Hotels, shopping malls and schools struggle to staff the daily cleaning of their hard floors. They need a compact driverless floor scrubber that picks up loose litter, scrubs, mops and dries in one pass among people and furniture, then returns by itself to a station for water and power. Caretakers must be able to empty it and clean its working parts without tools, and walk it out of the way by hand. We expect to build 2,000 a year.

It works indoors on tile, stone and vinyl wet with mild detergent, and meets doorways and ramps. It must stop before a stair edge, on touching anything ahead, and at the press of one control. It must hold on a ramp when its supply fails. IEC 63327 applies.

The station already exists. Its head, 130 mm wide and 50 mm high, reaches 180 mm out towards the machine's rear, centred 300 mm above the floor. On one level line it carries two M16 water couplings 104 mm apart (fill on the machine's left, drain on its right) and, between them, two charging contacts 40 mm apart that give 29.2 V and 25 A.

| Need | Target or limit |
|---|---|
| Length, width, height at work | at most 750 x 650 x 800 mm |
| Dry mass | at most 70 kg |
| Scrubbed width | at least 340 mm |
| Swept width | at least 480 mm |
| Clean water | at least 10 l |
| Water carried at any one time | 13 kg |
| Travel speed | at least 0.9 m/s |
| Ramp, loaded | 1 in 12, up and parked |
| Working time at 480 W average draw | 3 h |
| Grip height when walked by hand | at least 750 mm, for a 150 N push |
| Works cost, tools written off over five years | at most EUR 3,500 |

---

**What the ramp and the stair ask of three wheels**

I start from the heaviest machine the brief allows: 70 kg dry plus 13 kg of water, 83 kg or 814 N. A ramp of 1 in 12 asks 814 x 0.083 = 68 N. That is a small force, so grip and stopping settle the drive.

Two driven wheels and one castor always stand on the floor without springing. The alternative is a middle axle with a castor at each end. It turns in less room, but an uneven floor can lift a driven wheel, and the tyres would stand where the scrubbing tool wants the full width. I put the axle 160 mm behind my datum and a 75 mm twin-wheel castor 187 mm ahead of it.

The wheels are 140 mm gearless hub servos, 15 N m each, so the pair can push 2 x 15 / 0.07 = 429 N. At 136 rpm they run at 1.0 m/s. A spring-applied brake of 6 N m in each hub falls in when the supply fails and holds 2 x 6 / 0.07 = 171 N.

Each shaft sits in a bent bridge of 5 mm stainless steel. The tyre's middle is 29 mm outside the bridge's face, so 244 N on a wheel, with six tenths of the weight on the axle, bends the leg with 7.1 N m. Across the shaft hole, where 32 mm of width is left, that is 53 MPa. The shaft's 12 mm flats carry the motor's reaction. The ramp's share, 2.4 N m a wheel, gives a mean bearing pressure of about 28 MPa there. Rated torque would give about 174 MPa, near the steel's yield of roughly 205 MPa, so the grip of the shaft's nut must take part of it.

**Litter, scrubbing and drying in one short body**

Two scrubbing discs would cover 340 mm in 170 mm of length, about what a roller needs with its bin, but they leave litter on the floor. A roller 90 mm across and 380 mm long scrubs and also throws litter into a bin behind it. Two 122 mm side brushes turn inward and widen the sweep to 548 mm. A screw would need a hex key, so a magnet in each hub holds it on the motor's D-shaft, and a pull downward frees it. The magnet has little to hold up but the brush's weight of under 1 N. It is also the stop for the shaft's end, so its glue takes the floor's push on the tufts and the hand's push when the brush goes on; whether glue and magnet hold, also when tufts snag, is to be tested.

A 120 W brushless motor drives the roller through a 3:1 toothed belt, which gives 900 rpm and 1.2 N m, or 1.2 / 0.045 = 27 N at the bristles. The deck should weigh about 55 N on the floor, so the drive copes with a friction of nearly one half. Each end runs on two sealed 6001 bearings behind a lip seal.

The deck must lift for travel. On one 80 mm arm, a 30 mm lift tilts it by 22 degrees, and 170 mm of hood and bin would then swing through more than 60 mm. A parallelogram of two links keeps it level. A self-locking 300 N actuator lifts it, and its eye floats by 22 mm. The last 10 mm of stroke use part of that play, so the tool rests under its own weight and can still rise 12 mm at the foot of a ramp. No spring takes load off the driven wheels.

The mop and squeegee behind the axle use the same links, rods, yoke and actuator, which saves parts and tools. The mop's drum motor gives 1.2 N m, or 40 N at its 30 mm radius. The squeegee swings 15 degrees each way, so it follows the machine through turns. Its rear blade spans 432 mm, 24 mm or more beyond each end of the roller.

**Water above, battery below**

The 25.6 V, 80 Ah lithium iron phosphate pack suits the station's 29.2 V. At 15.5 kg it belongs on the chassis floor. Both tanks stand above it on a steel deck between two bulkheads. A bag for waste inside the clean tank would save room, but lint and slime need a hand inside, so I use two rigid tanks with 100 mm mouths.

Both come from one rotational mould in HDPE, 5 mm thick, with unused ports plugged. Blow moulding runs faster, but 4,000 tanks a year do not need its dearer tool. Up to the level sensors they hold about 11 l clean and 8 l waste. Water and tanks press on the deck with about 160 N; I allow 250 N.

A 200 W fan draws air and dirty water through 28 mm hose into the waste tank. A float shuts the fan's port before water reaches it.

**Processes that the cost aim decides**

Five years means 10,000 machines. Thermoformed covers have cheap tools, but every set needs trimming and bonded mounts. Injection moulding brings bosses, pegs and lugs with the part, so I spend the tooling money there: 3 mm ABS for the painted sides and skirts, PC-ABS for panels, lid and screen frame. Each cover must leave its mould in one main pull, which sets the seams and drafts. Hood and squeegee bodies are glass-filled nylon; bin and trough are polypropylene.

The frame stays laser-cut and bent sheet, with no press tools. Wet sheets are stainless steel; the dry bulkheads and brackets are cheaper painted steel. Thin sheets carry clinch nuts. Spindles and bearing housings are turned, and the rubber blades are die cut flat. Motors, pumps, fan, sensors, computer and battery are bought.

**People, stairs and hands**

The lidar's head stands from 691 to 720 mm and looks over the lid. One depth camera looks up and ahead. A second looks down and sees the floor from 245 mm ahead of the nose. The trailing castor touches down 109 mm behind the nose, so 354 mm remain once an edge leaves that camera's view. Stopping from 1 m/s in that length takes 1.4 m/s², or 117 N. Four cliff sensors back it up at low speed only, since the front pair sees an edge just 95 mm ahead of the castor. In reverse the rear pair is the only guard, so I limit reversing to 0.3 m/s.

The front skirt is the bumper. It slides 2.5 mm against two springs and opens two switches. A red bar at the top rear opens the contactor, which cuts the drives and lets the brakes fall in.

The screen frame is also the handle. It rises 200 mm on two 20 mm tubes and locks with a pin.

**Leads, hoses, assembly and service**

Electrics hang on the front bulkhead, water parts mostly on the rear one, and a trunk cable joins the two. Loops at the lifts and the handle take up the movement.

Brush deck, mop frame and squeegee are built on the bench, and the first two are hung under the chassis. Then come wheels, skirts, the bulkhead tower, wiring, tanks, battery and covers. The squeegee follows, and roller and bin go in last, through a magnetic hatch on the right. In service the bin slides out by hand, two knobs free the roller and two more the squeegee. The battery leaves behind the right cover.

**Check against the brief**

- Size: met as drawn. From skirt to swung squeegee it is 666 mm long, 548 mm over the side brushes and 720 mm high. That leaves 84 mm of length for the soft nose, which needs about 72 mm; to be checked once its foam is chosen.
- Dry mass: about 66 kg by estimate, before edges, soft nose, stronger squeegee arm and brake release; to be weighed.
- Scrubbed and swept width: met, 380 and 548 mm. The mop fits between the tyres and covers only 238 mm; the outer strips get just the squeegee. Mopping in one pass is missed there: the buyer must be asked whether overlapping lanes will do, or a wider mop must find room behind the tyres. How well the machine picks up litter and dries is to be tested.
- Clean water: met, about 11 l, of which some 10.5 l lie above the sensor that reports the tank empty. Waste holds 8 l, so the machine may go back to the station before its clean water is used up.
- 13 kg of water: met. 250 N over the deck's 288 mm span bends it with 9 N m, and its 2 mm plate, 376 mm wide, sees 36 MPa, against a yield of at least 140 MPa. The tanks' flat walls would bow by about their own thickness or more under the fan's 12 kPa, so ribs in their mould must be worked out, and the walls are to be tested.
- Speed: met, 1.0 m/s.
- Ramp: force and brakes are met, 429 and 171 N against 68 N. Grip is to be tested, because the tyres run on floor the roller has just wetted. So is sideways tipping on three wheels.
- Working time: met by the sum, if the pack's maker confirms its size. A 60 Ah pack would do only when new and drained to its last 6%, 1,536 Wh / 480 W = 3.2 h. With a tenth kept for the way back it would give 2.9 h, and less when aged. So the pack has 80 Ah, at about 4 kg more: with that tenth kept and a fifth lost to age, 2,048 x 0.9 x 0.8 / 480 = 3.1 h. That leaves next to nothing over, so it must be timed. The bay has hardly any room to spare, so the cells must fit 180 x 340 x 135 mm, or 8.3 l, at 247 Wh/l instead of the smaller pack's 185; the maker must still confirm that.
- Grip height: met, 860 mm to the grip's underside.
- Push: the tubes stand 150 N, with about 37 of the 205 MPa at which they yield; missed for a hard pull and with a flat battery. If a sill holds the empty machine, 150 N x 0.875 m = 131 N m works against about 66 x 9.81 x 0.19 = 123 N m about the castor and tips it. Two rollers 80 mm further forward, 9 mm off the floor to clear sills and ramps, catch it. By then it leans by 9 mm in 80 mm, which brings its weight, taken as 0.3 m up, 34 mm forward and lifts the grip by 30 mm. So 66 x 9.81 x 0.236 = 153 N m stand against 150 x 0.905 = 136 N m, which leaves little for a push with a swing. The rollers turn on 3 mm stainless plates screwed to the castor's hanger, and the catch is to be tested. A pull tips the machine back sooner still, at about 66 x 9.81 x 0.13 / 0.875 = 96 N, as the weight lies nearer the axle. The swinging squeegee leaves no place for rollers there, so its arm and lift must be made strong enough to catch the tail, which is to be tested. With a flat battery the brakes stay on, so the machine must be dragged. Their 171 N beat a 150 N push, so a button held at the grip must open them, fed by a small battery of its own. The places of both and their circuit are still to be worked out.
- Station: sizes met. The contacts lie 138 mm inside the squeegee's rear edge, in a pocket 150 x 60 mm. That leaves the head 10 mm on each side, 5 mm above and below, and nothing that centres the couplings, so the pocket must get guides that lead the head in. They are not drawn yet, and docking is to be tested with them.
- Touch ahead: missed above the bumper's 180 mm, where a table edge meets the covers and opens no switch; below that, to be tested. Pressure-sensitive edges must cover the front from there to the lidar's top without blinding lidar or cameras. These edges, the soft nose, the stronger squeegee arm and lift, the brake release, the trough's pan, the guides in the station's pocket and the tanks' ribs are not in the model below yet, and it cannot be released without them.
- Stairs, stop control and IEC 63327: to be tested, but a soft stop on touching someone is missed. How reliably the stops work must also be calculated, from floor camera, cliff sensors, bumper switches and stop bar to the drives and brakes. The bumper senses contact but absorbs almost nothing, so the machine must already be slow near people. Lidar and cameras must hold it to 0.2 m/s there, and the skirt needs a soft nose, its foam chosen by trial, that gives at least its stopping distance once the switches open. Down a ramp, if the tyres grip, the brakes slow it by (171 - 68) / 83 = 1.24 m/s². That takes 0.2² / (2 x 1.24) = 0.016 m, and 0.02 m more if the brakes need 0.1 s to fall in: 0.036 m in all, or about 72 mm of foam that gives half its depth.
- Door sills: the small castor should climb about 8 mm from rest, to be tested. Side brushes do not lift, so they wear in transit too.
- Wet floor and detergent: not shown. The sheets down there are stainless, but the side brushes' motors, the lifts' actuators and the cliff sensors are not specified as sealed; types that are must be chosen.
- Tool-free cleaning: met for bin, roller, side brushes, squeegee, mop cloth and tanks; missed for the mop's trough, which comes off only with a hex key. No hand reaches the trough's screws between tyres and mop, so its lower 20 mm must become a pan that unhooks and draws out to the rear, under the mop raised by 30 mm. Its hooks and its seal are still to be worked out.
- Works cost: not costed. Parts, assembly and a 10,000th of the tools must be added up against the EUR 3,500 before release. The shared tank mould, twin lifts, bent sheet frame and plain steel above the chassis serve it.

design.py (build123d, millimetres) builds the pieces and their assembly, and ends with product, the parts list, where each made piece names the folder of its shop programs. Its other words: bodies: what moves as one, the first standing still; joins: how the copies of a body hold; joints: a tree, each at 0 in the pose drawn; stops: copies that meet at the end of a range; loops: pins that close a linkage; couples: gears, screws, belts and cables; followers: pushed along until they touch; rolls: how it runs on the floor; springs: their two ends; cables: drawn only; order: each copy with the way it comes from, and how far; show: about six seconds of the product at work; along: threaded on before the wire is fixed; carries: the load of its use; yearly: how many are made in a year; spec: the ratings, loads, sizes and flows of such a product; drives: what moves each axis; tools: tool points with their payload. Part 1 of 6:

FILE: design.py
"""Compact autonomous floor scrubber. It drives toward -x; its left side is -y."""
import math
from functools import cache
from itertools import accumulate

from build123d import *


# ---- Covers. Outlines are half plans (x, y) from the nose to the tail.
WALL = 3
SEAM = 0.5  # each cover stands back this far from a seam
DRAFT = 1
ROUND = 1.5  # inside corners between moulded walls
HEM_Z, WAIST_Z, RIM_Z = 207, 225, 688  # lower edge, widest line and rim of the covers
HEM_IN = 7
WAIST_PLAN = [(-265, 0), (-257, 105), (-242, 170), (-212, 219), (-162, 246), (-90, 254), (10, 254), (105, 246), (182, 232), (234, 201), (259, 135), (269, 0)]
RIM_PLAN = [(-202, 0), (-196, 101), (-183, 154), (-157, 193), (-119, 213), (-62, 220), (10, 220), (100, 214), (172, 204), (216, 178), (237, 118), (244, 0)]
PANEL_Y = 106  # seam between the panels and the side covers
TRIM_LINE = [(-280, 517), (-225, 518), (-185, 522), (-113, 535), (21, 564), (157, 589), (290, 602)]  # (x, z)
TRIM_H, TRIM_PROUD, TRIM_GAP = 7, 0.8, 0.3
TRIM_TABS_X, TAB_PITCH, TAB_IN, TAB_T = (-110, 20, 140), 30, 16.5, 2.5
GRIP_NOTCH = [(8, RIM_Z, 25), (34, 647, 16), (194, 647, 20), (208, RIM_Z, 6)]  # (x, z, radius)
EMBLEM_X, EMBLEM_Z, EMBLEM_D, EMBLEM_H, EMBLEM_BEVEL = 41, 444, 88, 3, 6
HEM_SCREW_Z, HEM_SCREW_X, HEM_PEG_X, HEM_SCREW_Y = 217, -100, 110, 60
BAND_LUGS = [(-160, 155), (-80, 200), (214, 148)]
FRONT_LUG, REAR_LUG = (-180, 88), (226, 80)
BOSS_D, PILOT_D, CLEAR_D = 7, 2.8, 4  # for 3.5 mm thread-forming screws
SONAR_X, SONAR_Z, SONAR_PITCH, SONAR_D, SLEEVE_D = -205, 256, 26, 18, 21.5
BEZEL_L, BEZEL_H, BEZEL_PROUD = 58, 33, 2
RECESS_Y, RECESS_TOP, RECESS_FOOT = 54, 533, 461
RECESS_SIDE = [(-223, 533), (-213, 529), (-209, 500), (-206, 499), (-206, 494), (-229, 471), (-233, 461)]  # (x, z)
CAMERA_AT, CAMERA_TILT, CAMERA_WINDOW = (-218, 482), 45, (96, 14)
FLOOR_CAMERA_AT, FLOOR_CAMERA_TILT = (-200, 524), 30  # its 58 degree field takes in the floor from 245 ahead of the nose
FLOOR_WINDOW, PANE = (90, 506, 527), (102, 26, 2)  # width, foot and top; the pane behind each window
DOCK_X, DOCK_Z, DOCK_W, DOCK_H, PORT_Y = 254, 300, 150, 60, 52
CONTACT_Y = 20
TRAY_Z, PAD_H, TRAY_GAP = 646, 1, 4.5

# ---- Lidar pod, stop bar, lid and screen frame
LIDAR_X, LIDAR_D, LIDAR_FOOT, LIDAR_CAP_Z, LIDAR_TOP = -205, 78, 660, 691, 720
POD_ROWS = [(-192, 82, 556, 52), (-208, 61, 572, 46), (-241, 43, 584, 38), (-249, 36, 591, 34), (-262, 33, 594, 31)]  # x, half width, foot, corner radius
POD_NOSE_X, POD_NOSE_R, POD_TOP, POD_WALL = -259, 62, 685, 2.5
POD_SCREW_Y, POD_SCREW_Z, COLLAR_R, COLLAR_POST = 43, 629, 56, (-180, 40)
COLLAR_LAND, POD_LAND = 1, [(61, 636), (70.8, 686)]  # lands in place of feather edges: in the collar's bore, and (y, z) along the pod's flare
ARC_Z, ARC_R, ARC_W, ARC_ANGLE = 627, 26, 6, 164
ARC_RELIEF = (4, 1.3)  # diameter, and the skin left before it
STOP_X, STOP_BAR, STOP_TOP, STOP_TRAVEL = 246, (16, 94, 16), 690, 4
STOP_PINS, STOP_SLOT, STOP_SCREW_Y = 30, 0.6, 36
STOP_BOX_X, STOP_BOX_Y, STOP_BOX_FOOT, STOP_BOX_TOP = 258, 52, 632, 682
LID_X, LID_CROWN_X, LID_TOP, LID_CROWN_R, LID_GAP = 3, -90, 691, 4200, 2
HINGE_X, HINGE_Z, HINGE_Y, HINGE_PITCH, HINGE_PIN, LID_OPEN = -9, 679, 153, 7, (4, 24), 92
LID_REST, LID_REST_Z, LID_PRESS = (-140, 140), 674, 0.95  # degrees by which the lid is pressed in, to open
LATCH_X, LATCH_Z, LATCH_D, LATCH_L, LATCH_GAP = -116, 683.5, 10, 40, 4
SWITCH_AT, SWITCH_D = (-184, 62), 20  # main switch, under the lid
FRAME_PLAN = [(8, 214, 24), (120, 208, 600), (216, 192, 62), (236, 70, 400)]  # (x, y, radius)
FRAME_FOOT, FRAME_SEAM, FRAME_TOP, FRAME_WALL = 660, 679, 689, 2.5
GRIP_ENDS, GRIP_W = ((54, 169), (153, 162)), 32
SCREEN_X, SCREEN_Z, SCREEN_OPEN, SCREEN_BEVEL = 119, 681, (142, 228), 10
FRAME_SCREWS = [(27, 0), (27, 130), (105, 133), (214, 0), (200, 134)]
FRAME_PLATE_Z, FRAME_PLATE_TOP, SCREEN_SIZE = 667, 670, (152, 238, 9)
FRAME_REST = (138, 166, 181, 199)

# ---- Skirt, waist and lamps
SKIRT_FOOT, LEDGE_Z, SKIRT_BEVEL, LEDGE_IN, SKIRT_SEAM_X = 50, 180, 7, 40, 139
# At the nose the skirt's stiff shoulder stands ahead of the covers, so the bumper meets a wall first
SKIRT_FOOT_PLAN = [(-270, 0), (-268, 60), (-261, 120), (-252, 172), (-243, 210), (-225, 239), (-198, 253), (-162, 254), (-100, 250), (10, 246), (140, 235), (207, 221), (254, 187), (273, 100), (277, 0)]
SKIRT_TOP_PLAN = [(-268, 0, 172), (-265, 60, 172), (-257, 120, 172), (-246, 168, 168), (-234, 204, 164), (-217, 230, 163), (-192, 242, 164), (-158, 243, 167), (-98, 239, 172), (10, 236, 172), (136, 230, 172), (204, 215, 172), (249, 183, 172), (268, 100, 172), (272, 0, 172)]
SKIRT_ARCH = [(177, SKIRT_FOOT, 0), (198, 104, 150), (238, 152, 40)]  # (x, z, radius)
FRONT_SKIRT_SCREWS, REAR_SKIRT_SCREWS = [(118, 214), (-150, 208), (-216, 156)], [(156, 207), (236, 132)]
BUMP, BUMPER_Z, GUIDE_D, GUIDE_FLANGE, GUIDE_H = 2.5, 152, 8, 11, 3.6  # the front skirt is the bumper: it slides back by BUMP on six guides
BUMPER_SPRING_AT, BUMPER_SWITCH_AT = (-253, 50), (-249, 102)  # (x, y) where they bear on its ribs
BUMPER_SPRING_D, BUMPER_SPRING_WIRE, BUMPER_SPRING_FREE = 12, 1, 20
HATCH_FRONT, HATCH_TOP, HATCH_LEAN, HATCH_POSTS, HATCH_Y, HATCH_PEG_Z, HATCH_MAGNET_Z = -124, 158, 4, (-114, 102), 226, 144, 110  # on the right, for roller and bin
RING_FRONT, RING_REAR, RING_Y, RING_R = -220, 236, 198, 116  # waist ring
RING_POSTS = [(-210, 50), (-100, 188), (100, 188), (226, 50)]
FRONT_LENS, REAR_LENS = ((-150, 140), (-300, 150), (-300, 300), (-108, 300), (-108, 140)), ((141, 120), (141, 300), (300, 300), (300, 120))
FRONT_LAMP, REAR_LAMP, LAMP_PITCH = (-193, 182, 45), (207, 176, -45), 44  # (x, y, angle)
CEILING_Z, CEILING_FRONT, CEILING_REAR, CEILING_Y, CEILING_R = 205, -242, 244, 228, 115
LENS_TOP_PLAN = [(-243, 0), (-241, 58), (-236, 112), (-228, 152), (-216, 182), (-200, 203), (-178, 218), (-150, 224), (-96, 224), (10, 222), (134, 218), (197, 203), (236, 174), (253, 98), (257, 0)]

# ---- Chassis and frame
THIN, THICK, HEAVY, PLATE = 2, 3, 4, 5  # sheet gauges; every bend has a radius of one thickness
CHASSIS_Z = 169
CHASSIS_TOP = CHASSIS_Z + THICK
CHASSIS_PLAN = [(-238, -222, 100), (248, -222, 110), (248, 222, 110), (-238, 222, 100)]
NOSE_X, NOSE_Y, NOSE_FOOT = CHASSIS_PLAN[0][0], 116, 138  # the flange that carries the bumper's springs and switches
FRONT_WALL_X, REAR_WALL_X, BULKHEAD_Y, BULKHEAD_TOP = -138, 150, 160, TRAY_Z - WALL  # the faces toward the tanks
DECK_Z, DECK_Y = 352, 188
BATTERY_X, BATTERY_SIZE, STRAP_Y, STRAP_W = 8, (180, 340, 135), 100, 25
HOSE_X, HOSE_D = 213, 28
WAY_D, HOSE_HOLE = 30, 11  # cable ways, each with a grommet
CHASSIS_WAYS = [(-186, 130), (-186, -130), (-112, 148), (-112, -148), (210, 72), (209, -110)]
FRONT_WAYS, REAR_WAYS = [(120, 216), (-120, 216), (130, 296), (-130, 296)], [(0, 214)]  # (y, z)
TRAY_WAYS = [(-186, 0, 10), (224, 0, 10)]  # (x, y, diameter)

# ---- Wheels
AXLE_X, WHEEL_D, WHEEL_W, WHEEL_Y = 160, 140, 46, 161  # the tyres stand clear of the squeegee at the ends of its swing
BRIDGE_Y, BRIDGE_W, STUB_D, STUB_FLATS = 132, 64, 14, 12
BRAKE_SIZE = (92, 10)
CASTOR_X, CASTOR_D, CASTOR_W, CASTOR_H, CASTOR_TRAIL, CASTOR_HOLES = -187, 75, 56, 96, 26, 46
TIP_X, TIP_D, TIP_W, TIP_RISE, TIP_SCREWS = -241, 32, 12, 9, [(-204, 112), (-204, 138)]  # rollers that catch the machine when a sill holds its castor; (x, z) of their plates' screws

# ---- Lifts: two like parallelograms
LINK_L, LINK_ANGLE, LINK_GAP, CHEEK_Y, ROD_D, ROD_L = 80, 11, 32, 85, 8, 188
LINK_END_R = 8  # links and yoke end this far above a rod, so the ram meets its end switch before they meet the chassis
LINK_RUN, LINK_DROP = (LINK_L * f(math.radians(LINK_ANGLE)) for f in (math.cos, math.sin))
LIFT, DROP, EYE_FLOAT = 30, 10, 22  # the ram's travel above and below the place where bristles and blades touch the floor, and the play of its eye
PARKED = 2 * LINK_DROP  # the brush deck stands this far above that place, with its links sloping up
ARM_Y, CLIP_Y, CLIP_GROOVE = CHEEK_Y + 1.5, 91.5, (6, 0.75)
BRUSH_PIVOT, TAIL_PIVOT = (-100, 96), (190, 63)  # (x, z) of the lower moving rod
ACTUATOR_L, ACTUATOR_OUT, TAIL_ACTUATOR_Y, HINGE_PLATE_SCREWS = 160, 38, -45, [(-20, 11), (-20, -17)]
YOKE_WEB, YOKE_RISE, YOKE_SCREWS = (22, 80), 5, [(32, 62), (68, 62)]

# ---- Brush deck, with its heights at work
ROLLER_X, ROLLER_D, ROLLER_L, ROLLER_Y = -35, 90, 380, 1.5
ROLLER_Z = ROLLER_D / 2
BRUSH_FRAME_X, BRUSH_LEG_Y = (-82, 10), 196
BRUSH_TOP = BRUSH_PIVOT[1] + YOKE_RISE
HOOD_SIDE = [(-87, 20), (-85, 72), (-70, BRUSH_TOP - THICK), (0, BRUSH_TOP - THICK), (17, 68.5), (83, 68.5)]
HOOD_SCREWS, NOZZLE_Y, COVER_KNOBS = [(-62, 155), (-8, 155), (-8, 45)], 110, [(-90, 62), (48, 79)]
NOZZLE_BARB, NOZZLE_L = (15, 14), 5  # height and reach of the barbs; length of the thread
GUTTER, GUTTER_HOLES, BIN_DRAINS = (16, 360, 3.5), 10, 8  # the gutter spreads the water along the roller
BIN_X, BIN_Y, BIN_Z, BIN_LIP_Z, BIN_GRIP = (14, 83), (-188, 199), (12, 64), 47, (34, 16)  # a drawer; its grip's width and reach
CRADLE_X, CRADLE_WINDOWS, CRADLE_SCREWS, BIN_CATCH = (11, 86), (4, 95, 77), [(72, 31), (72, 53), (72, 81)], 1.2  # windows: count, pitch, length
FLAP_GRIP, FLAP_DROP = 10, 18  # the rubber flap on the hood's front edge
HOUSING_D, HOUSING_L, HOUSING_FLANGE, HOUSING_PCD = 36, 25.5, (56, 6), 46
BEARING, SEAL = (12, 28, 8), (15, 26, 7)  # 6001-2RS and a DIN 3760 lip seal: bore, outside, width
SPINDLE_IN, SPINDLE_OUT, SPINDLE_PIN, PULLEY_BORE, PULLEY_OUT = 43, 26, 37, 10, 6
BELT_PITCH, BELT_TEETH, BELT_W, MOTOR_TEETH, ROLLER_TEETH, BELT_CENTRES, BELT_ANGLE = 3, 110, 9, 20, 60, 103.23, 31  # HTD 3M
MOTOR_X, MOTOR_Z = (c + BELT_CENTRES * f(math.radians(BELT_ANGLE)) for c, f in ((ROLLER_X, math.cos), (ROLLER_Z, math.sin)))
MOTOR_PCD, MOTOR_SHAFT, DIMPLE = 38, 8, (5.1, 1.5)
GUARD_R, GUARD_H, GUARD_EARS = (28, 35), 28, [(145, 0), (43, 38)]  # about the motor and the roller; ears from the motor

# ---- Side brushes
SIDE_BRUSH, TUFTS, TUFT_TILT, TUFT_ROOT, TUFT_D, TUFT_END, TUFT_SINK = (-202, 213), 12, 32, (21.5, 45), 5, 10, 4  # the hubs stand clear of the bumper at the end of its travel
TUFT_BEND = (90, 27)  # radius and angle: straight, the tufts would reach 5 below the floor, which bends them outward
HUB_D, HUB_Z = 54, (42, 54)
GEAR_MOTOR_Z, GEAR_MOTOR_OFF, GEAR_MOTOR_PCD, GEAR_SHAFT_L = 72, 7, 31, 21
HUB_MAGNET = (6, 3)  # holds the hub on its shaft, so that a pull frees it

# ---- Mop and squeegee
MOP_X, MOP_D, MOP_LEG_Y, MOP_FRAME_X = 240, 60, 125, (208, 272)
MOP_TOP = TAIL_PIVOT[1] + YOKE_RISE
MOP_GUTTER_X, MOP_GUTTER, MOP_NOZZLE_Y = 222, (10, 216, 4), 103  # it spreads the rinse water along the mop, just before the wiper
TROUGH_X, TROUGH_Z, TROUGH_SCREW, TROUGH_TUBE = (187, 212), (12, 32), (179, 109), (203, -108)
SWING_X, SWING, STOP_PIN_R, SWING_Z, SPRING_AT, SPRING_Y = 180, 15, 72, 72, (222, 90), 36
TAIL_WHEEL_X, TAIL_WHEEL_D, TAIL_TAB_Y, KNOB_AT, SPIGOT_X, SPIGOT_D, SPIGOT_H = 307, 32, 33, (364, 42), 367, 28, 22
TAIL_AXLE_Z = TAIL_WHEEL_D / 2 + 3  # the wheels land once the floor has bent the blades by 3
SPRING_D, SPRING_WIRE, SPRING_FREE = 14, 1.4, 60
BLADE_T, BLADE_H, PINCH = 3, 60, 0.3
BLADE_CENTRE, BLADE_R, BLADE_TURN, BLADE_FLAT, BLADE_END_R, BLADE_END_TURN = 140, 249, 45, 4, 122, 47  # the rear blade's middle line
FRONT_CENTRE, FRONT_R, FRONT_TURN, FRONT_NOTCHES = 103, 245, 53.5, 8  # the front blade's middle line
CARRIER_TOP, CARRIER_FOOT, CARRIER_WALL, CARRIER_END = 70, 23, 3.8, ((243, 195), (272, 219))
CARRIER_SCREWS, CARRIER_CEILING = [(279, 187), (336, 119)], CARRIER_TOP - 3.5
PIN_Z, PIN_SIZE, REAR_PINS, FRONT_PINS = 59, (3, 8), (-41, -21, 0, 21, 41), (-38, -19, 0, 19, 38)  # the blades hang on pins, at these angles, and butt on the carrier's ceiling
THROAT_Y, END_WALL_AT, END_WALL = 15, (257.8, 202.2), (14.4, 6)  # webs that bring the suction down to the floor; width and foot of the walls that shut the ends
ARM_FLANGE = (288, 16)  # end and height of the swing arm's flanges, which bridge the stop's slot

# ---- Tanks, handle and the units on the bulkheads
TANK_X, TANK_Y, TANK_SIZE, TANK_WALL, TANK_EDGE = 6, 93, (280, 182, 288), 5, 8
NECK_X, NECK_D, NECK_H, MOUTH_D, NECK_HOLE = -64, 114, 23, 100, 122  # the mouth takes a hand
WELL_X, WELL_Y, WELL_H, WELL_DRAIN = (-131, 5), 176, 12, (-40, 201)  # the wall round both fillers, and its drain
TANK_PAD, TANK_PADS = (30, 24, 10), [(FRONT_WALL_X, 56, 430), (REAR_WALL_X, 90, 430)]  # foam that keeps the tanks in their place
INNER_STUB, FLOAT_OUT, FLOAT_SEAT, FLOAT_D, FLOAT_RISE, CAGE_D = 26, 56, 22, 34, 28, 44  # the float shut-off, from the fan's port
DUMP_X, DUMP_CLIP, DUMP_TEE_L, DUMP_POCKET = 278, (-72, 590), 54, 46  # the dump hose stands in a clip on the rear panel, its plug above the water
PORT_D, STUB_OD, TANK_PORTS = 28, 24, [(-35, 252), (35, 252), (-35, 25)]  # (y, z) on the tank's rear wall
POST_X, POST_Y, POST_D, POST_FOOT, HANDLE_TRAVEL, SHELF_Z, DETENT_Z, DETENT_D = 175, 93, 20, 322, 200, 550, 532, 3.5
POST_PLAY, LOCK_D, LOCK_HOLE, LOCK_STROKE, LOCK_L = 0.4, 4, 5.5, 4, 80  # a pin drops into the raised post; its knob is on the rear panel
FAN_AT, FAN_PCD = (203, 122, 248), 60
PUMPS, VALVES = [(-128, 294), (58, 294), (-35, 440)], [(-128, 452)]  # (y, z): spray, drain and mop pump; fill valve
SOLUTION_VALVE_AT, DUCT_D = (113, -112), 40  # (x, y) under the chassis, close to the jets; the fan's exhaust duct
SOLUTION_BOW = [(16, -76), (48, -76), (68, SOLUTION_VALVE_AT[1])]  # (x, y): slack in the hose from the jets to that valve
PIPE_OUT, PUMP_D, PUMP_L, VALVE_D, VALVE_L, BARB_L = 20, 34, 64, 26, 36, 10
BOARD_AT, BOARD_SIZE, BOARD_HOLES, BOARD_STAND = (0, 400), (160, 110), (150, 100), 8
LAMP_BOARD, BOARD_T = (54, 15), 1.6
# Units on the front bulkhead: y, z, width, height, depth, and the pitch of their two screws, one above the other.
WHEEL_DRIVE, COMPUTER, ROLLER_DRIVE = (0, 262, 150, 96, 32, 110), (0, 576, 150, 96, 28, 110), (-122, 440, 54, 84, 26, 98)
CONTACTOR, FUSE_BOX = (114, 516, 44, 52, 42, 66), (114, 380, 48, 66, 28, 80)
JUNCTION = (-28, 302, 56, 44, 26, 58)  # on the rear bulkhead
LEVEL_SENSORS, LEVEL_L = [(144, 546), (-122, 372), (-118, 612)], 30  # (y, z): waste full, 20 before the float shuts; clean empty; clean full
CLIFF_AT, CLIFF_TILT, CLIFF_EAR = [(-216, 136), (221, 156)], 15, 3.5  # they look outward, and meet the floor 95 ahead of the trailing castor and 100 behind the axle, between tyre and squeegee

# ---- Bought units
CASTOR_TREAD, ROLLER_CORE, MOP_DRUM, MOP_ENDS = 19, 62, 44, (-122, 116)
PULLEY_HUB, PULLEY_FACE, STUB_L = 7.5, 10.3, 12
CLINCH_NUTS = {3: (4.2, 6.3, 1.5), 4: (5.4, 7.9, 2), 5: (6.4, 8.7, 2), 6: (8.7, 11, 4)}  # hole, body, height
ELBOW_DROP, ELBOW_END, DOCK_IN, FAN_H, SONAR_L = 36, (332, 0, 108), 19, 92, 18
FAN_SOCKETS, FAN_SOCKET_OUT = (14, 30), 44  # heights: supply and speed
TEE_BARBS, CONTACT_L, LUG_T = (18, 24), 20, 1.2  # reach of the barbs on the clean and the waste tank's tee; the charging studs
BATTERY_SOCKETS, SOCKET_OUT = [(-1, 130, 124), (1, 0, 42)], 16  # (end, y, z): load and charge

LOW, HIGH = (Align.CENTER, Align.CENTER, Align.MIN), (Align.CENTER, Align.CENTER, Align.MAX)
SIDES, HANDS, TOOLS = (-1, 1), ("left", "right"), ("brush", "tail")
X, Y, Z = Vector(1, 0, 0), Vector(0, 1, 0), Vector(0, 0, 1)
CUT, KEEP = Mode.SUBTRACT, Mode.INTERSECT


# ---------------------------------------------------------------- modelling aids
def both(points):
    """The points and their mirror images across the middle plane."""
    return [(p[0], s * p[1], *p[2:]) for p in points for s in (SIDES if p[1] else (1,))]


def block(x0, x1, y0, y1, z0, z1):
    return Solid.make_box(abs(x1 - x0), abs(y1 - y0), abs(z1 - z0), Plane((min(x0, x1), min(y0, y1), min(z0, z1))))


def peg(start, way, d, length, taper=0):
    """A cylinder, or a cone that widens by taper degrees a side."""
    plane = Plane(Vector(start), z_dir=Vector(way))
    if taper:
        return Solid.make_cone(d / 2, d / 2 + length * math.tan(math.radians(taper)), length, plane)
    return Solid.make_cylinder(d / 2, length, plane)


def shape(corners):
    """A flat face through corners (u, v) or (u, v, radius)."""
    face = Face(Wire.make_polygon([c[:2] for c in corners]))
    for c in corners:
        if len(c) > 2 and c[2]:
            face = face.fillet_2d(c[2], [min(face.vertices(), key=lambda v: math.dist((v.X, v.Y), c[:2]))])
    return face if face.normal_at().Z > 0 else -face


def oblong(u0, u1, v0, v1, r=0):
    return shape([(u0, v0, r), (u1, v0, r), (u1, v1, r), (u0, v1, r)])


def along_x(face, x0, x1):
    """A face drawn in (y, z), extruded from x0 to x1."""
    return Solid.extrude(Plane.YZ.offset(x0) * face, X * (x1 - x0))


def along_y(face, y0, y1):
    """A face drawn in (x, z), extruded from y0 to y1."""
    return Solid.extrude(Plane.XZ.offset(-y0) * face, Y * (y1 - y0))


def along_z(face, z0, z1):
    return Solid.extrude(Plane.XY.offset(z0) * face, Z * (z1 - z0))


def turned(profile):
    """A round body from its half section (diameter, z)."""
    return Solid.revolve(Plane.XZ * shape([(p[0] / 2, *p[1:]) for p in profile]), 360, Axis.Z)


def lofted(wires):
    return Solid.make_loft(list(wires), ruled=True)


def stack(outline, levels, plane=Plane.XY):
    """A drafted body: outline(inset) gives a face, levels are (height, inset)."""
    return lofted(plane.offset(h) * outline(by).outer_wire() for h, by in levels)


def round_end(body, way, radius):
    """The body with the rim of its furthest face along way rounded."""
    body = body.solid()
    return body.fillet(radius, body.faces().sort_by(Axis((0, 0, 0), way))[-1].edges())


def round_folds(body, low, high):
    """The body with its level edges between two heights rounded."""
    body = body.solid()
    return body.fillet(ROUND, body.edges().filter_by(Plane.XY).filter_by_position(Axis.Z, low, high))


def lean(height, angle=DRAFT):
    return height * math.tan(math.radians(angle))


def stadium(a, b, width):
    """A slot with round ends about the points a and b."""
    a, b = Vector(*a), Vector(*b)
    way = (b - a).normalized() * (width / 2)
    side = Vector(-way.Y, way.X)
    return Face(Wire([Edge.make_line(a - side, b - side), Edge.make_three_point_arc(b - side, b + way, b + side), Edge.make_line(b + side, a + side), Edge.make_three_point_arc(a + side, a - way, a - side)]))


def inset(plan, by):
    """A half plan moved inward."""
    moved = []
    for k, p in enumerate(plan):
        here, before, after = (Vector(*q[:2]) for q in (p, plan[k - 1] if k else (plan[1][0], -plan[1][1]), plan[k + 1] if k + 1 < len(plan) else (plan[-2][0], -plan[-2][1])))
        way = ((here - before).normalized() * (after - here).length + (after - here).normalized() * (here - before).length).normalized()
        moved.append((p[0] + by * way.Y, p[1] - by * way.X, *p[2:]))
    return moved


def half_ring(points, pattern, side=1):
    """A smooth curve through the points; curves with one pattern loft point to point."""
    steps = [0, *accumulate(math.dist(a[:2], b[:2]) for a, b in zip(pattern, pattern[1:]))]
    return Edge.make_spline([Vector(x, side * y, z) for x, y, z in points], [Y * side, Y * -side], parameters=steps, scale=False)


def ring(points, pattern):
    return Wire([half_ring(points, pattern, s) for s in SIDES])


def level(plan, z):
    return [(p[0], p[1], z) for p in plan]


def crossing(edge, x):
    """Where a curve that runs toward +x passes x, from 0 to 1."""
    low, high = 0, 1
    for _ in range(24):
        middle = (low + high) / 2
        low, high = (middle, high) if edge.position_at(middle).X < x else (low, middle)
    return low


def cover_plan(z, by=0):
    """The covers' half plan at height z, by inside their outer face."""
    share = (max(z, WAIST_Z) - WAIST_Z) / (RIM_Z - WAIST_Z)
    plan = [(a[0] + share * (b[0] - a[0]), a[1] + share * (b[1] - a[1])) for a, b in zip(WAIST_PLAN, RIM_PLAN)]
    return level(inset(plan, by + HEM_IN * max(WAIST_Z - z, 0) / (WAIST_Z - HEM_Z)), z)


@cache
def cover_body(by=0):
    """All that lies within the covers, by inside their outer face."""
    return lofted(ring(cover_plan(z, by), WAIST_PLAN) for z in (HEM_Z - 3 - by / 2, WAIST_Z, RIM_Z + 8 + by / 2))


@cache
def cover_wall():
    return cover_body().cut(cover_body(WALL))


@cache
def skin(x, z):
    """The plane that touches the right-hand cover at (x, z); its z points outward and its x is level."""
    edge, above = (half_ring(cover_plan(h), WAIST_PLAN) for h in (z, z + 1))
    at = crossing(edge, x)
    point, way = edge.position_at(at), edge.tangent_at(at)
    return Plane(point, x_dir=way, z_dir=(above.position_at(crossing(above, x)) - point).cross(way))


@cache
def trim_z(x):
    line = Edge.make_spline([Vector(*p) for p in TRIM_LINE])
    return line.position_at(crossing(line, x)).Y


def beside_trim(low=None, high=None):
    """The side view's field between two heights above the trim line; None runs to the hem or the rim."""
    (x0, _), (x1, _) = TRIM_LINE[0], TRIM_LINE[-1]
    lower, upper = (Edge.make_line((x0, z), (x1, z)) if h is None else Edge.make_spline([Vector(x, t + h) for x, t in TRIM_LINE]) for h, z in ((low, HEM_Z), (high, RIM_Z)))
    return along_y(Face(Wire([lower, Edge.make_line(lower @ 1, upper @ 1), upper, Edge.make_line(upper @ 0, lower @ 0)])), PANEL_Y + SEAM, 300)


def tab_seat(x):
    return round(skin(x, round(trim_z(x))).origin.Y - TAB_IN)


def lug(x, y, way, reach):
    """A slotted foot that lies on the top tray and runs from its screw along way into the cover."""
    foot = shape([(-7, -7), (-7, -2.3), (2, -2, 1.9), (2, 2, 1.9), (-7, 2.3), (-7, 7), (reach, 8), (reach, -8)])
    side = shape([(u, z + s * lean(u, 0.52)) for u, z, s in ((-8, 0, -1), (reach + 1, 0, -1), (reach + 1, WALL, 1), (-8, WALL, 1))])
    return Plane((x, y, TRAY_Z + PAD_H), x_dir=way, z_dir=Z) * (along_z(foot, -2, 6) & along_y(side, -9, 9))


def pilot(mouth, way, depth, d=PILOT_D):
    """The cored hole for a thread-forming screw."""
    return peg(mouth, way, d + 0.1, depth, -0.5)


def hem_tube(seat, way):
    """The tube and the sunk hole of a screw in the hem, from its seat on the ceiling plate outward."""
    seat = Vector(seat)
    return peg(seat, way, 10, 30, DRAFT), [peg(seat + way * 2.5, way, 6.4, 30, 0.5), peg(seat, way, 3.4, 3)]


def mirrored(part):
    with BuildPart() as other:
        add(part.mirror(Plane.XZ))
    return other.part


def bent(t, plates, folds):
    """Flat plates joined by bends. A fold is the two ends of its outer corner line and the ways of its two legs; both ends get a relief."""
    cuts, rounds = [], []
    for a, b, u, v in folds:
        a, run, u, v = Vector(a), Vector(b) - Vector(a), Vector(u).normalized(), Vector(v).normalized()
        half, middle = math.radians(u.get_angle(v)) / 2, (u + v).normalized()
        centre, ends = a + middle * (2 * t / math.sin(half)), [a + w * (2 * t / math.tan(half)) for w in (u, v)]
        inner = [(e + centre) / 2 for e in ends]
        cuts.append(Solid.extrude(Face(Wire.make_polygon([a, ends[0], centre, ends[1]])), run))
        notch = Face(Wire.make_polygon([a, ends[0] + u * (t / 2), centre + middle * (t / 2 / math.cos(half)), ends[1] + v * (t / 2)]))
        cuts += [Solid.extrude(notch, run.normalized() * -t), Solid.extrude(Pos(run) * notch, run.normalized() * t)]
        arcs = [Edge.make_three_point_arc(p, centre - middle * r, q) for (p, q), r in ((ends, 2 * t), (inner, t))]
        rounds.append(Solid.extrude(Face(Wire([arcs[0], Edge.make_line(ends[1], inner[1]), arcs[1], Edge.make_line(inner[0], ends[0])])), run))
    return Compound(plates[0].fuse(*plates[1:]).solids()).cut(*cuts).solids() + rounds


def fold_x(x0, x1, y, z, u, v):
    return (x0, y, z), (x1, y, z), u, v


def fold_y(x, y0, y1, z, u, v):
    return (x, y0, z), (x, y1, z), u, v


def fold_z(x, y, z0, z1, u, v):
    return (x, y, z0), (x, y, z1), u, v


def facing(at, way, across=None):
    """The place of a piece whose z points along way."""
    return Plane(Vector(at), z_dir=Vector(way), x_dir=across).location


def spot(place, *point):
    return (place * Pos(*point)).position


def circle(d, count, start=0):
    return [(d / 2 * math.cos(a), d / 2 * math.sin(a)) for a in (math.radians(start + 360 * k / count) for k in range(count))]


# ---------------------------------------------------------------- where the copies go
LIFTS = (BRUSH_PIVOT, TAIL_PIVOT)
FIXED_RODS = [(x - LINK_RUN, z + LINK_DROP + up) for x, z in LIFTS for up in (0, LINK_GAP)]
MOVING_RODS = [(x, z + parked + up) for (x, z), parked in zip(LIFTS, (PARKED, 0)) for up in (0, LINK_GAP)]
RODS = FIXED_RODS + MOVING_RODS
LINKS = [Pos(x, 0, z) * Rot(0, s * LINK_ANGLE, 0) for (x, z), s in zip(FIXED_RODS, (-1, -1, 1, 1))]
HERE, RAISED = Location(), Pos(0, 0, PARKED)
DECK_SCREWS = ("brush yoke", "hood", "idle housing", "drive housing", "roller motor", "belt guard", "cradle left", "cradle right")
YOKES = [Pos(x, 0, z) for x, z in LIFTS]
ACTUATOR_PINS = [Pos(x, y, z + LINK_GAP + ACTUATOR_L) for (x, z), y in zip(LIFTS, (0, TAIL_ACTUATOR_Y))]
ACTUATORS = [ACTUATOR_PINS[0], ACTUATOR_PINS[1] * Rot(0, 0, 180)]
WHEELS = [Pos(AXLE_X, s * WHEEL_Y, WHEEL_D / 2) * Rot(0, 0, 90 - s * 90) for s in SIDES]
CASTOR = Pos(CASTOR_X, 0, CASTOR_H) * Rot(0, 0, 180)
SIDE_BRUSHES = [Pos(SIDE_BRUSH[0], s * SIDE_BRUSH[1], 0) * Rot(0, 0, -s * 45) for s in SIDES]  # x points inward
TUFT_SEATS = [Rot(0, 0, 360 * (k + 0.5) / TUFTS) * Pos(TUFT_ROOT[0], 0, TUFT_ROOT[1]) * Rot(0, 180 - TUFT_TILT, 0) for k in range(TUFTS)]
BELT_WAY = (-X).rotate(Axis.Y, -BELT_ANGLE)  # from the motor to the roller
SPINDLES = [facing((ROLLER_X, y, ROLLER_Z), Y * s, BELT_WAY) for s, y in ((1, BRUSH_LEG_Y + THICK), (-1, -BRUSH_LEG_Y))]  # idle and driven; z points outward
ROLLER_MOTOR = facing((MOTOR_X, -BRUSH_LEG_Y, MOTOR_Z), -Y, BELT_WAY)
SWING_STOP = Pos(SWING_X + STOP_PIN_R, 0, MOP_TOP + THICK)
NOZZLES = [Pos(ROLLER_X, -NOZZLE_Y, BRUSH_TOP), Pos(ROLLER_X, NOZZLE_Y, BRUSH_TOP) * Rot(0, 0, -90), Pos(MOP_GUTTER_X, MOP_NOZZLE_Y, MOP_TOP) * Rot(0, 0, 180)]
TANKS = [Pos(TANK_X, s * TANK_Y, DECK_Z) for s in SIDES]  # clean on the left, waste on the right
PORT_SEATS = [(TANK_SIZE[0] / 2 - lean(TANK_SIZE[2] - 16 - z), y, z) for y, z in TANK_PORTS]
PORTS = [tank * Pos(*seat) for tank in TANKS for seat in PORT_SEATS]
LAMPS = [facing((x, s * y, CEILING_Z + THIN + BOARD_T), -Z, (math.cos(math.radians(a)), s * math.sin(math.radians(a)), 0)) for x, y, a in (FRONT_LAMP, REAR_LAMP) for s in SIDES]
POD_LAMP = facing((-224, 0, ARC_Z - 14), -X, Y)
CAMERA_WAY = Vector(-math.cos(math.radians(CAMERA_TILT)), 0, math.sin(math.radians(CAMERA_TILT)))
CAMERA = facing(Vector(CAMERA_AT[0], 0, CAMERA_AT[1]) - CAMERA_WAY * (25.6 + WALL + PANE[2]), CAMERA_WAY, Y)
FLOOR_WAY = (-X).rotate(Axis.Y, -FLOOR_CAMERA_TILT)
FLOOR_CAMERA = facing(Vector(FLOOR_CAMERA_AT[0], 0, FLOOR_CAMERA_AT[1]) - FLOOR_WAY * 25, FLOOR_WAY, Y)
FRONT_FACE, REAR_FACE = FRONT_WALL_X - THIN, REAR_WALL_X + THIN
CLIFFS = [Pos(x, y, CHASSIS_Z) * Rot(0, 0, 180 * (x > 0)) for x, y in both(CLIFF_AT)]
BUMPER_SPRINGS, BUMPER_SWITCHES = ([facing((NOSE_X, s * y, BUMPER_Z), -X, Y) for s in SIDES] for _, y in (BUMPER_SPRING_AT, BUMPER_SWITCH_AT))
SOLUTION_VALVE = facing((*SOLUTION_VALVE_AT, CHASSIS_Z), -Z, Y)
LEVELS = [facing((TANK_X - TANK_SIZE[0] / 2 + lean(DECK_Z + TANK_SIZE[2] - 22 - z), y, z), -X, -Y) for y, z in LEVEL_SENSORS]  # each is screwed in up to the tank's wall
DUMP = Pos(DOCK_X, PORTS[5].position.Y, PORTS[5].position.Z)
BLADE_PINS = [Pos(centre, 0, PIN_Z) * Rot(0, 0, a) * facing((r + s * (BLADE_T / 2 - 0.4), 0, 0), X * -s)
              for centre, r, angles, s in ((BLADE_CENTRE, BLADE_R, REAR_PINS, 1), (FRONT_CENTRE, FRONT_R, FRONT_PINS, -1)) for a in angles]  # z points into the core
FRONT_UNITS = (WHEEL_DRIVE, COMPUTER, ROLLER_DRIVE, CONTACTOR, FUSE_BOX)
BOARD = facing((FRONT_FACE - BOARD_STAND, *BOARD_AT), -X, -Y)
BOARD_POSTS = [(BOARD_AT[0] + a * BOARD_HOLES[0] / 2, BOARD_AT[1] + b * BOARD_HOLES[1] / 2) for a in SIDES for b in SIDES]
STOP_WAY, POST_STOP_Z = X.rotate(Axis.Z, -60), SHELF_Z - HEAVY - 5 - HANDLE_TRAVEL  # the stop screw's head meets the lower bush's flange
EAR_T, PUMP_PITCH, VALVE_PITCH = 3, 44, 36  # ears of the bought units


def on_front(y, z):
    return facing((FRONT_FACE, y, z), -X, -Y)


def on_rear(y, z):
    return facing((REAR_FACE, y, z), X, Y)


@cache
def fixings():
    """Every group of screws: its size, the way it is driven, and where its heads bear. Metric screws are stainless and have a locking patch."""
    tail_x = FIXED_RODS[2][0]
    tabs = lambda s: [(x, s * (tab_seat(x) - TAB_T), trim_z(x) + k * TAB_PITCH / 2) for x in TRIM_TABS_X for k in SIDES]
    pod, pod_lamp = pod_seats()
    lug_top = TRAY_Z + PAD_H + WALL
    return {
        "bridge": ("M6x12", Z, both([(AXLE_X + a * 22, y, CHASSIS_Z - PLATE) for a, y in ((-1, 108), (1, 98), (-1, 0))])),
        "castor hanger": ("M5x8", -Z, both([(x, CHEEK_Y + 16, CHASSIS_TOP) for x in (CASTOR_X - 16, CASTOR_X + 14)])),
        **{f"{hand} tip bracket": ("M5x8", Y * -s, [(x, s * (CHEEK_Y + THICK), z) for x, z in TIP_SCREWS]) for hand, s in zip(HANDS, SIDES)},
        "tail hanger": ("M6x12", -Z, both([(tail_x, y, CHASSIS_TOP) for y in (0, 58)])),
        **{f"castor {end}": ("M5x8", Z, both([(CASTOR_X + a * CASTOR_HOLES / 2, CASTOR_HOLES / 2, CASTOR_H - 2)])) for end, a in zip(("front", "rear"), SIDES)},
        "side brackets": ("M5x8", Z, [spot(at, 63, s * 10, CHASSIS_Z - THICK) for at in SIDE_BRUSHES for s in SIDES]),
        "side motors": ("M3x6", Z, [spot(at, GEAR_MOTOR_OFF + x, y, GEAR_MOTOR_Z - THICK) for at in SIDE_BRUSHES for x, y in circle(GEAR_MOTOR_PCD, 3)]),
        "cliff sensors": ("M3x6", Z, [spot(at, 0, s * 11, -CLIFF_EAR) for at in CLIFFS for s in SIDES]),
        "brush yoke": ("M5x8", -Z, [spot(YOKES[0], x, y, YOKE_RISE + THICK) for x, y in both(YOKE_SCREWS)]),
        "tail yoke": ("M5x8", -Z, [spot(YOKES[1], x, y, YOKE_RISE + THICK) for x, y in both(YOKE_SCREWS)]),
        "hood": ("3.5x13", -Z, both([(x, y, BRUSH_TOP) for x, y in HOOD_SCREWS])),
        "idle housing": ("M4x8", -Y, [spot(SPINDLES[0], x, y, THICK) for x, y in circle(HOUSING_PCD, 3, 90)]),
        "drive housing": ("M4x8", Y, [spot(SPINDLES[1], x, y, THICK) for x, y in circle(HOUSING_PCD, 3, 90)]),
        "roller motor": ("M4x8", Y, [spot(ROLLER_MOTOR, x, y, THICK) for x, y in circle(MOTOR_PCD, 4, 45)]),
        "belt guard": ("M3x6", Y, [spot(ROLLER_MOTOR, x, y, 2 * THICK) for x, y in GUARD_EARS]),
        "cradle left": ("M4x8", Y, [(x, -BRUSH_LEG_Y - THICK, z) for x, z in CRADLE_SCREWS[:2]]),
        "cradle right": ("M4x8", -Y, [(x, BRUSH_LEG_Y + THICK, z) for x, z in CRADLE_SCREWS[2:]]),
        "mop left": ("M5x10", Y, [(MOP_X, -MOP_LEG_Y - THICK, MOP_D / 2)]),
        "mop right": ("M5x10", -Y, [(MOP_X, MOP_LEG_Y + THICK, MOP_D / 2)]),
        "trough": ("M3x6", Z, both([(*TROUGH_SCREW, MOP_TOP - THICK - 2.5)])),
        "mop gutter": ("M3x6", Z, both([(MOP_GUTTER_X, MOP_GUTTER[1] / 2 + 7, MOP_TOP - THICK - 2.5)])),
        **{f"{hand} {on} guide": ("M5x10", Y * s * w, [(SPRING_AT[0], s * y, SPRING_AT[1])]) for hand, s in zip(HANDS, SIDES) for on, y, w in (("arm", SPRING_Y - THICK, 1), ("yoke", CHEEK_Y, -1))},
        "hatch brackets": ("M3x8", Z, [(x, HATCH_Y - back, CHASSIS_Z - HEAVY) for x in HATCH_POSTS for back in (13, 23)]),
        "carrier": ("2.9x13", -Z, both([(x, y, CARRIER_TOP - 2) for x, y in CARRIER_SCREWS])),
        "front skirt": ("M4x10", -Z, both([(x, y, CHASSIS_TOP + GUIDE_H) for x, y in FRONT_SKIRT_SCREWS])),
        "bumper springs": ("M5x8", X, both([(NOSE_X, BUMPER_SPRING_AT[1], BUMPER_Z)])),
        "rear skirt": ("M4x8", -Z, both([(x, y, CHASSIS_TOP + 2.5) for x, y in REAR_SKIRT_SCREWS])),
        "ceiling": ("M4x40", -Z, both([(x, y, CEILING_Z + THIN) for x, y in RING_POSTS])),
        "lamps": ("2.9x13", -Z, [spot(at, s * LAMP_PITCH / 2, 0, 0) for at in LAMPS for s in SIDES]),
        "front bulkhead": ("M5x8", -Z, both([(FRONT_FACE - 14, y, CHASSIS_TOP + THIN) for y in (45, 130)])),
        "rear bulkhead": ("M5x8", -Z, both([(REAR_FACE + 14, 138, CHASSIS_TOP + THIN), (REAR_FACE + 14, 0, CHASSIS_TOP + THIN)])),
        **{f"{tool} hinge plate": ("M4x8", -X, [spot(at, THICK - ACTUATOR_OUT, y, z) for y, z in HINGE_PLATE_SCREWS]) for tool, at in zip(TOOLS, ACTUATOR_PINS)},
        "deck front": ("M4x6", X, both([(FRONT_FACE, y, DECK_Z - 17) for y in (95, 142)])),
        "deck rear": ("M4x6", -X, both([(REAR_FACE, y, DECK_Z - 17) for y in (70, 142)])),
        "front units": ("M4x8", X, [(FRONT_FACE - EAR_T, y, z + s * pitch / 2) for y, z, _, _, _, pitch in FRONT_UNITS for s in SIDES]),
        "board": ("M3x6", X, [(FRONT_FACE - BOARD_STAND - BOARD_T, y, z) for y, z in BOARD_POSTS]),
        "camera bracket": ("M4x8", X, both([(FRONT_FACE - 2 * THIN, 22, 497)])),
        "camera": ("M3x6", CAMERA_WAY, [spot(CAMERA, s * 22.5, 0, -THIN) for s in SIDES]),
        "floor camera": ("M3x6", FLOOR_WAY, [spot(FLOOR_CAMERA, s * 22.5, 0, -THIN) for s in SIDES]),
        "pumps": ("M4x8", -X, [(REAR_FACE + EAR_T, y + s * pitch / 2, z) for units, pitch in ((PUMPS, PUMP_PITCH), (VALVES, VALVE_PITCH)) for y, z in units for s in SIDES]),
        "junction": ("M4x8", -X, [(REAR_FACE + EAR_T, JUNCTION[0], JUNCTION[1] + s * JUNCTION[5] / 2) for s in SIDES]),
        "solution valve": ("M4x8", Z, [spot(SOLUTION_VALVE, s * VALVE_PITCH / 2, 0, EAR_T) for s in SIDES]),
        "fan bracket": ("M4x8", -X, [(REAR_FACE + THICK, FAN_AT[1] + s * 26, FAN_AT[2] - 22) for s in SIDES]),
        "fan": ("M4x8", Z, [(FAN_AT[0] + x, FAN_AT[1] + y, FAN_AT[2] - THICK) for x, y in circle(FAN_PCD, 3)]),
        "shelf": ("M4x8", -X, both([(REAR_FACE + HEAVY, y, SHELF_Z - 46) for y in (30, 110)])),
        "tray": ("M4x8", -Z, both([(FRONT_FACE - 16, 105, TRAY_Z)])),
        "rear tray": ("M4x8", -Z, both([(REAR_FACE + 22, 122, TRAY_Z)])),
        "lidar bracket": ("M4x10", -Z, both([(FRONT_FACE - 14, 38, TRAY_Z + THIN)])),
        "lidar": ("M3x6", Z, [(LIDAR_X + x, y, LIDAR_FOOT - THIN) for x, y in circle(52, 3, 60)]),
        "collar": ("3.5x13", Z, both([(*COLLAR_POST, LIDAR_FOOT - THIN)])),
        "stop switch": ("2.9x9.5", -Z, both([(STOP_X, STOP_SCREW_Y, TRAY_Z + EAR_T)])),
        "frame": ("3.5x16", Z, both([(x, y, FRAME_PLATE_Z - FRAME_WALL) for x, y in FRAME_SCREWS])),
        "post stops": ("M4x6 cap", -STOP_WAY, [Vector(POST_X, s * POST_Y, POST_STOP_Z) + STOP_WAY * (POST_D / 2) for s in SIDES]),
        "pod": ("3.5x16", -X, pod),
        "pod lamp": ("2.9x9.5", X, [(x - BOARD_T, y, z) for x, y, z in pod_lamp]),
        "dump clip": ("3.5x13", -X, [(DOCK_X + 3, *DUMP_CLIP)]),
        "left tabs": ("3.5x13", -Y, tabs(-1)),
        "right tabs": ("3.5x13", Y, tabs(1)),
        "lugs": ("3.5x13", -Z, both([(x, y, lug_top) for x, y in (*BAND_LUGS, FRONT_LUG)])),
        "rear lugs": ("3.5x13", -Z, both([(*REAR_LUG, lug_top)])),
        "front hem": ("M3x6", X, both([(CEILING_FRONT - 2.5, HEM_SCREW_Y, HEM_SCREW_Z)])),
        "rear hem": ("M3x6", -X, both([(CEILING_REAR + 2.5, HEM_SCREW_Y, HEM_SCREW_Z)])),
        "left hem": ("M3x6", Y, [(HEM_SCREW_X, -CEILING_Y - 2.5, HEM_SCREW_Z)]),
        "right hem": ("M3x6", -Y, [(HEM_SCREW_X, CEILING_Y + 2.5, HEM_SCREW_Z)]),
    }


def screw_size(size):
    return [float(n) for n in size.split()[0].lstrip("M").split("x")]


def holes(d, *groups):
    """Holes for groups of screws. A hole of the screw's own size is tapped."""
    return [peg(Vector(p) - way, way, d, screw_size(size)[1] + 3) for size, way, seats in (fixings()[g] for g in groups) for p in seats]


# Sheet thinner than its screw carries clinch nuts: for each sheet, the groups of screws and the grip from their heads to its far face.
NUTTED = {
    "Chassis-1": {"bridge": PLATE + THICK, "side brackets": 2 * THICK, "front skirt": GUIDE_H + THICK, "bumper springs": THICK, "solution valve": EAR_T + THICK, "rear skirt": 2.5 + THICK, "ceiling": CEILING_Z + THIN - CHASSIS_Z, "front bulkhead": THIN + THICK, "rear bulkhead": THIN + THICK},
    "Tail hanger-1": {"tail hanger": 2 * THICK},
    "Brush frame-1": {"brush yoke": 2 * THICK},
    "Bin cradle-1": {f"cradle {hand}": THICK + THIN for hand in HANDS},
    "Mop frame-1": {"tail yoke": 2 * THICK},
    "Yoke-2": {f"{hand} yoke guide": THICK for hand in HANDS},
    "Swing arm-1": {f"{hand} arm guide": THICK for hand in HANDS},
    "Ceiling plate-1": {f"{side} hem": 2.5 + THIN for side in ("front", "rear", *HANDS)},
    "Tank deck-1": {"deck front": 2 * THIN, "deck rear": 2 * THIN},
    "Front bulkhead-1": {"brush hinge plate": THICK + THIN, "front units": EAR_T + THIN, "camera bracket": 3 * THIN, "tray": WALL + THIN, "lidar bracket": WALL + 2 * THIN},
    "Rear bulkhead-1": {"tail hinge plate": THICK + THIN, "pumps": EAR_T + THIN, "junction": EAR_T + THIN, "fan bracket": THICK + THIN, "shelf": HEAVY + THIN, "rear tray": WALL + THIN},
}


@cache
def clinch_nuts():
    """Every clinch nut: its thread, its sheet, and where and which way its body stands."""
    nuts = [(int(screw_size(size)[0]), sheet, Vector(p) + way * grip, way) for sheet, groups in NUTTED.items() for group, grip in groups.items() for size, way, points in [fixings()[group]] for p in points]
    return nuts + [(5, "Brush frame-1", Vector(x, BRUSH_LEG_Y, z), -Y) for x, z in COVER_KNOBS] + [(5, "Mop frame-1", SWING_STOP.position - Z * 2 * THICK, -Z)]


def nut_holes(sheet):
    return [peg(at, -way, CLINCH_NUTS[d][0], THICK) for d, owner, at, way in clinch_nuts() if owner == sheet]


def nut_seats(size):
    return [(RAISED if sheet in ("Brush frame-1", "Bin cradle-1") else HERE) * facing(at, way) for d, sheet, at, way in clinch_nuts() if d == size]


def seats(size):
    return [(RAISED if group in DECK_SCREWS else HERE) * facing(p, -way) for group, (s, way, points) in fixings().items() if s == size for p in points]

# The units' sockets: the edge that each stands on and its place along it. Seen from outside, a unit's y points up.
SOCKETS = {
    WHEEL_DRIVE: {"supply": (-X, 30), "right": (-X, -26), "left": (X, -26), "bus": (Y, 40)},
    COMPUTER: {"supply": (-X, 0), "lidar": (X, 30), "screen": (X, 0), "camera": (-Y, 64), "bus": (-Y, 48), "floor camera": (-X, 30)},
    ROLLER_DRIVE: {"supply": (Y, -18), "motor": (-Y, -18), "bus": (Y, 18)},
    CONTACTOR: {"in": (-Y, -16), "wheels": (-Y, 16), "fan": (Y, -16), "roller": (Y, 16), "board": (X, -14)},
    FUSE_BOX: {"battery": (-Y, -16), "out": (Y, -16), "switch": (Y, 16), "computer": (-Y, 16)},
    JUNCTION: {"valve": (Y, -20), "mop pump": (Y, 20), "spray pump": (-X, 14), "stop": (-X, 0), "left lamp": (-X, -14), "actuator": (-Y, -20), "mop": (-Y, 20), "drain pump": (X, 14), "fan": (X, 0), "right lamp": (X, -14),
               "solution valve": (Z, -12), "left cliff": (Z, 2), "right cliff": (Z, 16)},
}
# The cleaning board's sockets, in its own x and y.
BOARD_SOCKETS = {
    "left brush": (60, -48), "left cliff": (44, -48), "actuator": (28, -48), "wheel bus": (12, -48), "trunk": (-16, -46), "right cliff": (-44, -48), "right brush": (-60, -48),
    "left lamp": (73, -32), "left sonar 1": (73, -16), "left sonar 2": (73, 0), "clean level": (73, 16), "roller bus": (73, 32),
    "right lamp": (-73, -32), "right sonar 1": (-73, -16), "right sonar 2": (-73, 0), "supply": (-72, 22),
    "computer bus": (56, 48), "pod lamp": (40, 48), "clean full": (27, 48), "waste level": (-56, 48),
    "left bumper": (62, -39), "right bumper": (-62, -39),
}


# ---------------------------------------------------------------- covers
def emblem(by):
    """The raised disc on the side shell, by inside its outer face."""
    plane = skin(EMBLEM_X, EMBLEM_Z)
    slope = EMBLEM_BEVEL / EMBLEM_H
    return Solid.make_cone(EMBLEM_D / 2 + 3 * slope - by / 4, EMBLEM_D / 2 - EMBLEM_BEVEL - by / 4, EMBLEM_H + 3, plane.offset(-3 - by))


def sonar_planes():
    return [Plane(skin(SONAR_X, SONAR_Z).location * Pos(s * SONAR_PITCH / 2, 0, 0)) for s in SIDES]


def tab_bosses(way):
    """Bosses for the trim's tabs, below (-1) or above (1) the trim, and their pilot holes."""
    seats = [(x, tab_seat(x), trim_z(x) + way * TAB_PITCH / 2) for x in TRIM_TABS_X]
    return [peg(p, Y, BOSS_D, 25, 0.5) & cover_body(1.5) for p in seats], [pilot(p, Y, 12) for p in seats]


@cache
def make_right_shell(drilled=True):
    bosses, pilots = tab_bosses(-1)
    tube, sunk = hem_tube((HEM_SCREW_X, CEILING_Y, HEM_SCREW_Z), Y)
    with BuildPart() as shell:
        add(cover_wall() & beside_trim(high=-TRIM_H / 2 - TRIM_GAP))
        add(emblem(0) - cover_body(1.5))
        add(emblem(WALL), mode=CUT)
        add(bosses)
        add(tube & cover_body(1.5))
        add(peg((HEM_PEG_X, CEILING_Y - 5, HEM_SCREW_Z), Y, 4.4, 25, 0.5) & cover_body(1.5))  # locating peg
        add(pilots + sunk, mode=CUT)
        if drilled:
            add([peg(p.offset(-10).origin, p.z_dir, SLEEVE_D + 0.5, 15) for p in sonar_planes()], mode=CUT)
    return shell.part


def make_left_shell(drilled=True):
    return mirrored(make_right_shell(drilled))


@cache
def make_right_band():
    bosses, pilots = tab_bosses(1)
    notch = shape([(-40, RIM_Z + 5), (-40, RIM_Z), *GRIP_NOTCH, (230, RIM_Z), (230, RIM_Z + 5)])
    with BuildPart() as band:
        add(cover_wall() & (beside_trim(low=TRIM_H / 2 + TRIM_GAP) - along_y(notch, 0, 310)))
        add(bosses)
        add([lug(x, y, Y, 60) & cover_body(1.5) for x, y in BAND_LUGS])
        add(pilots, mode=CUT)
    return band.part


def make_left_band():
    return mirrored(make_right_band())


def tab_outline(x, by=0):
    return stadium((x, trim_z(x) - TAB_PITCH / 2), (x, trim_z(x) + TAB_PITCH / 2), 13 - 2 * by)
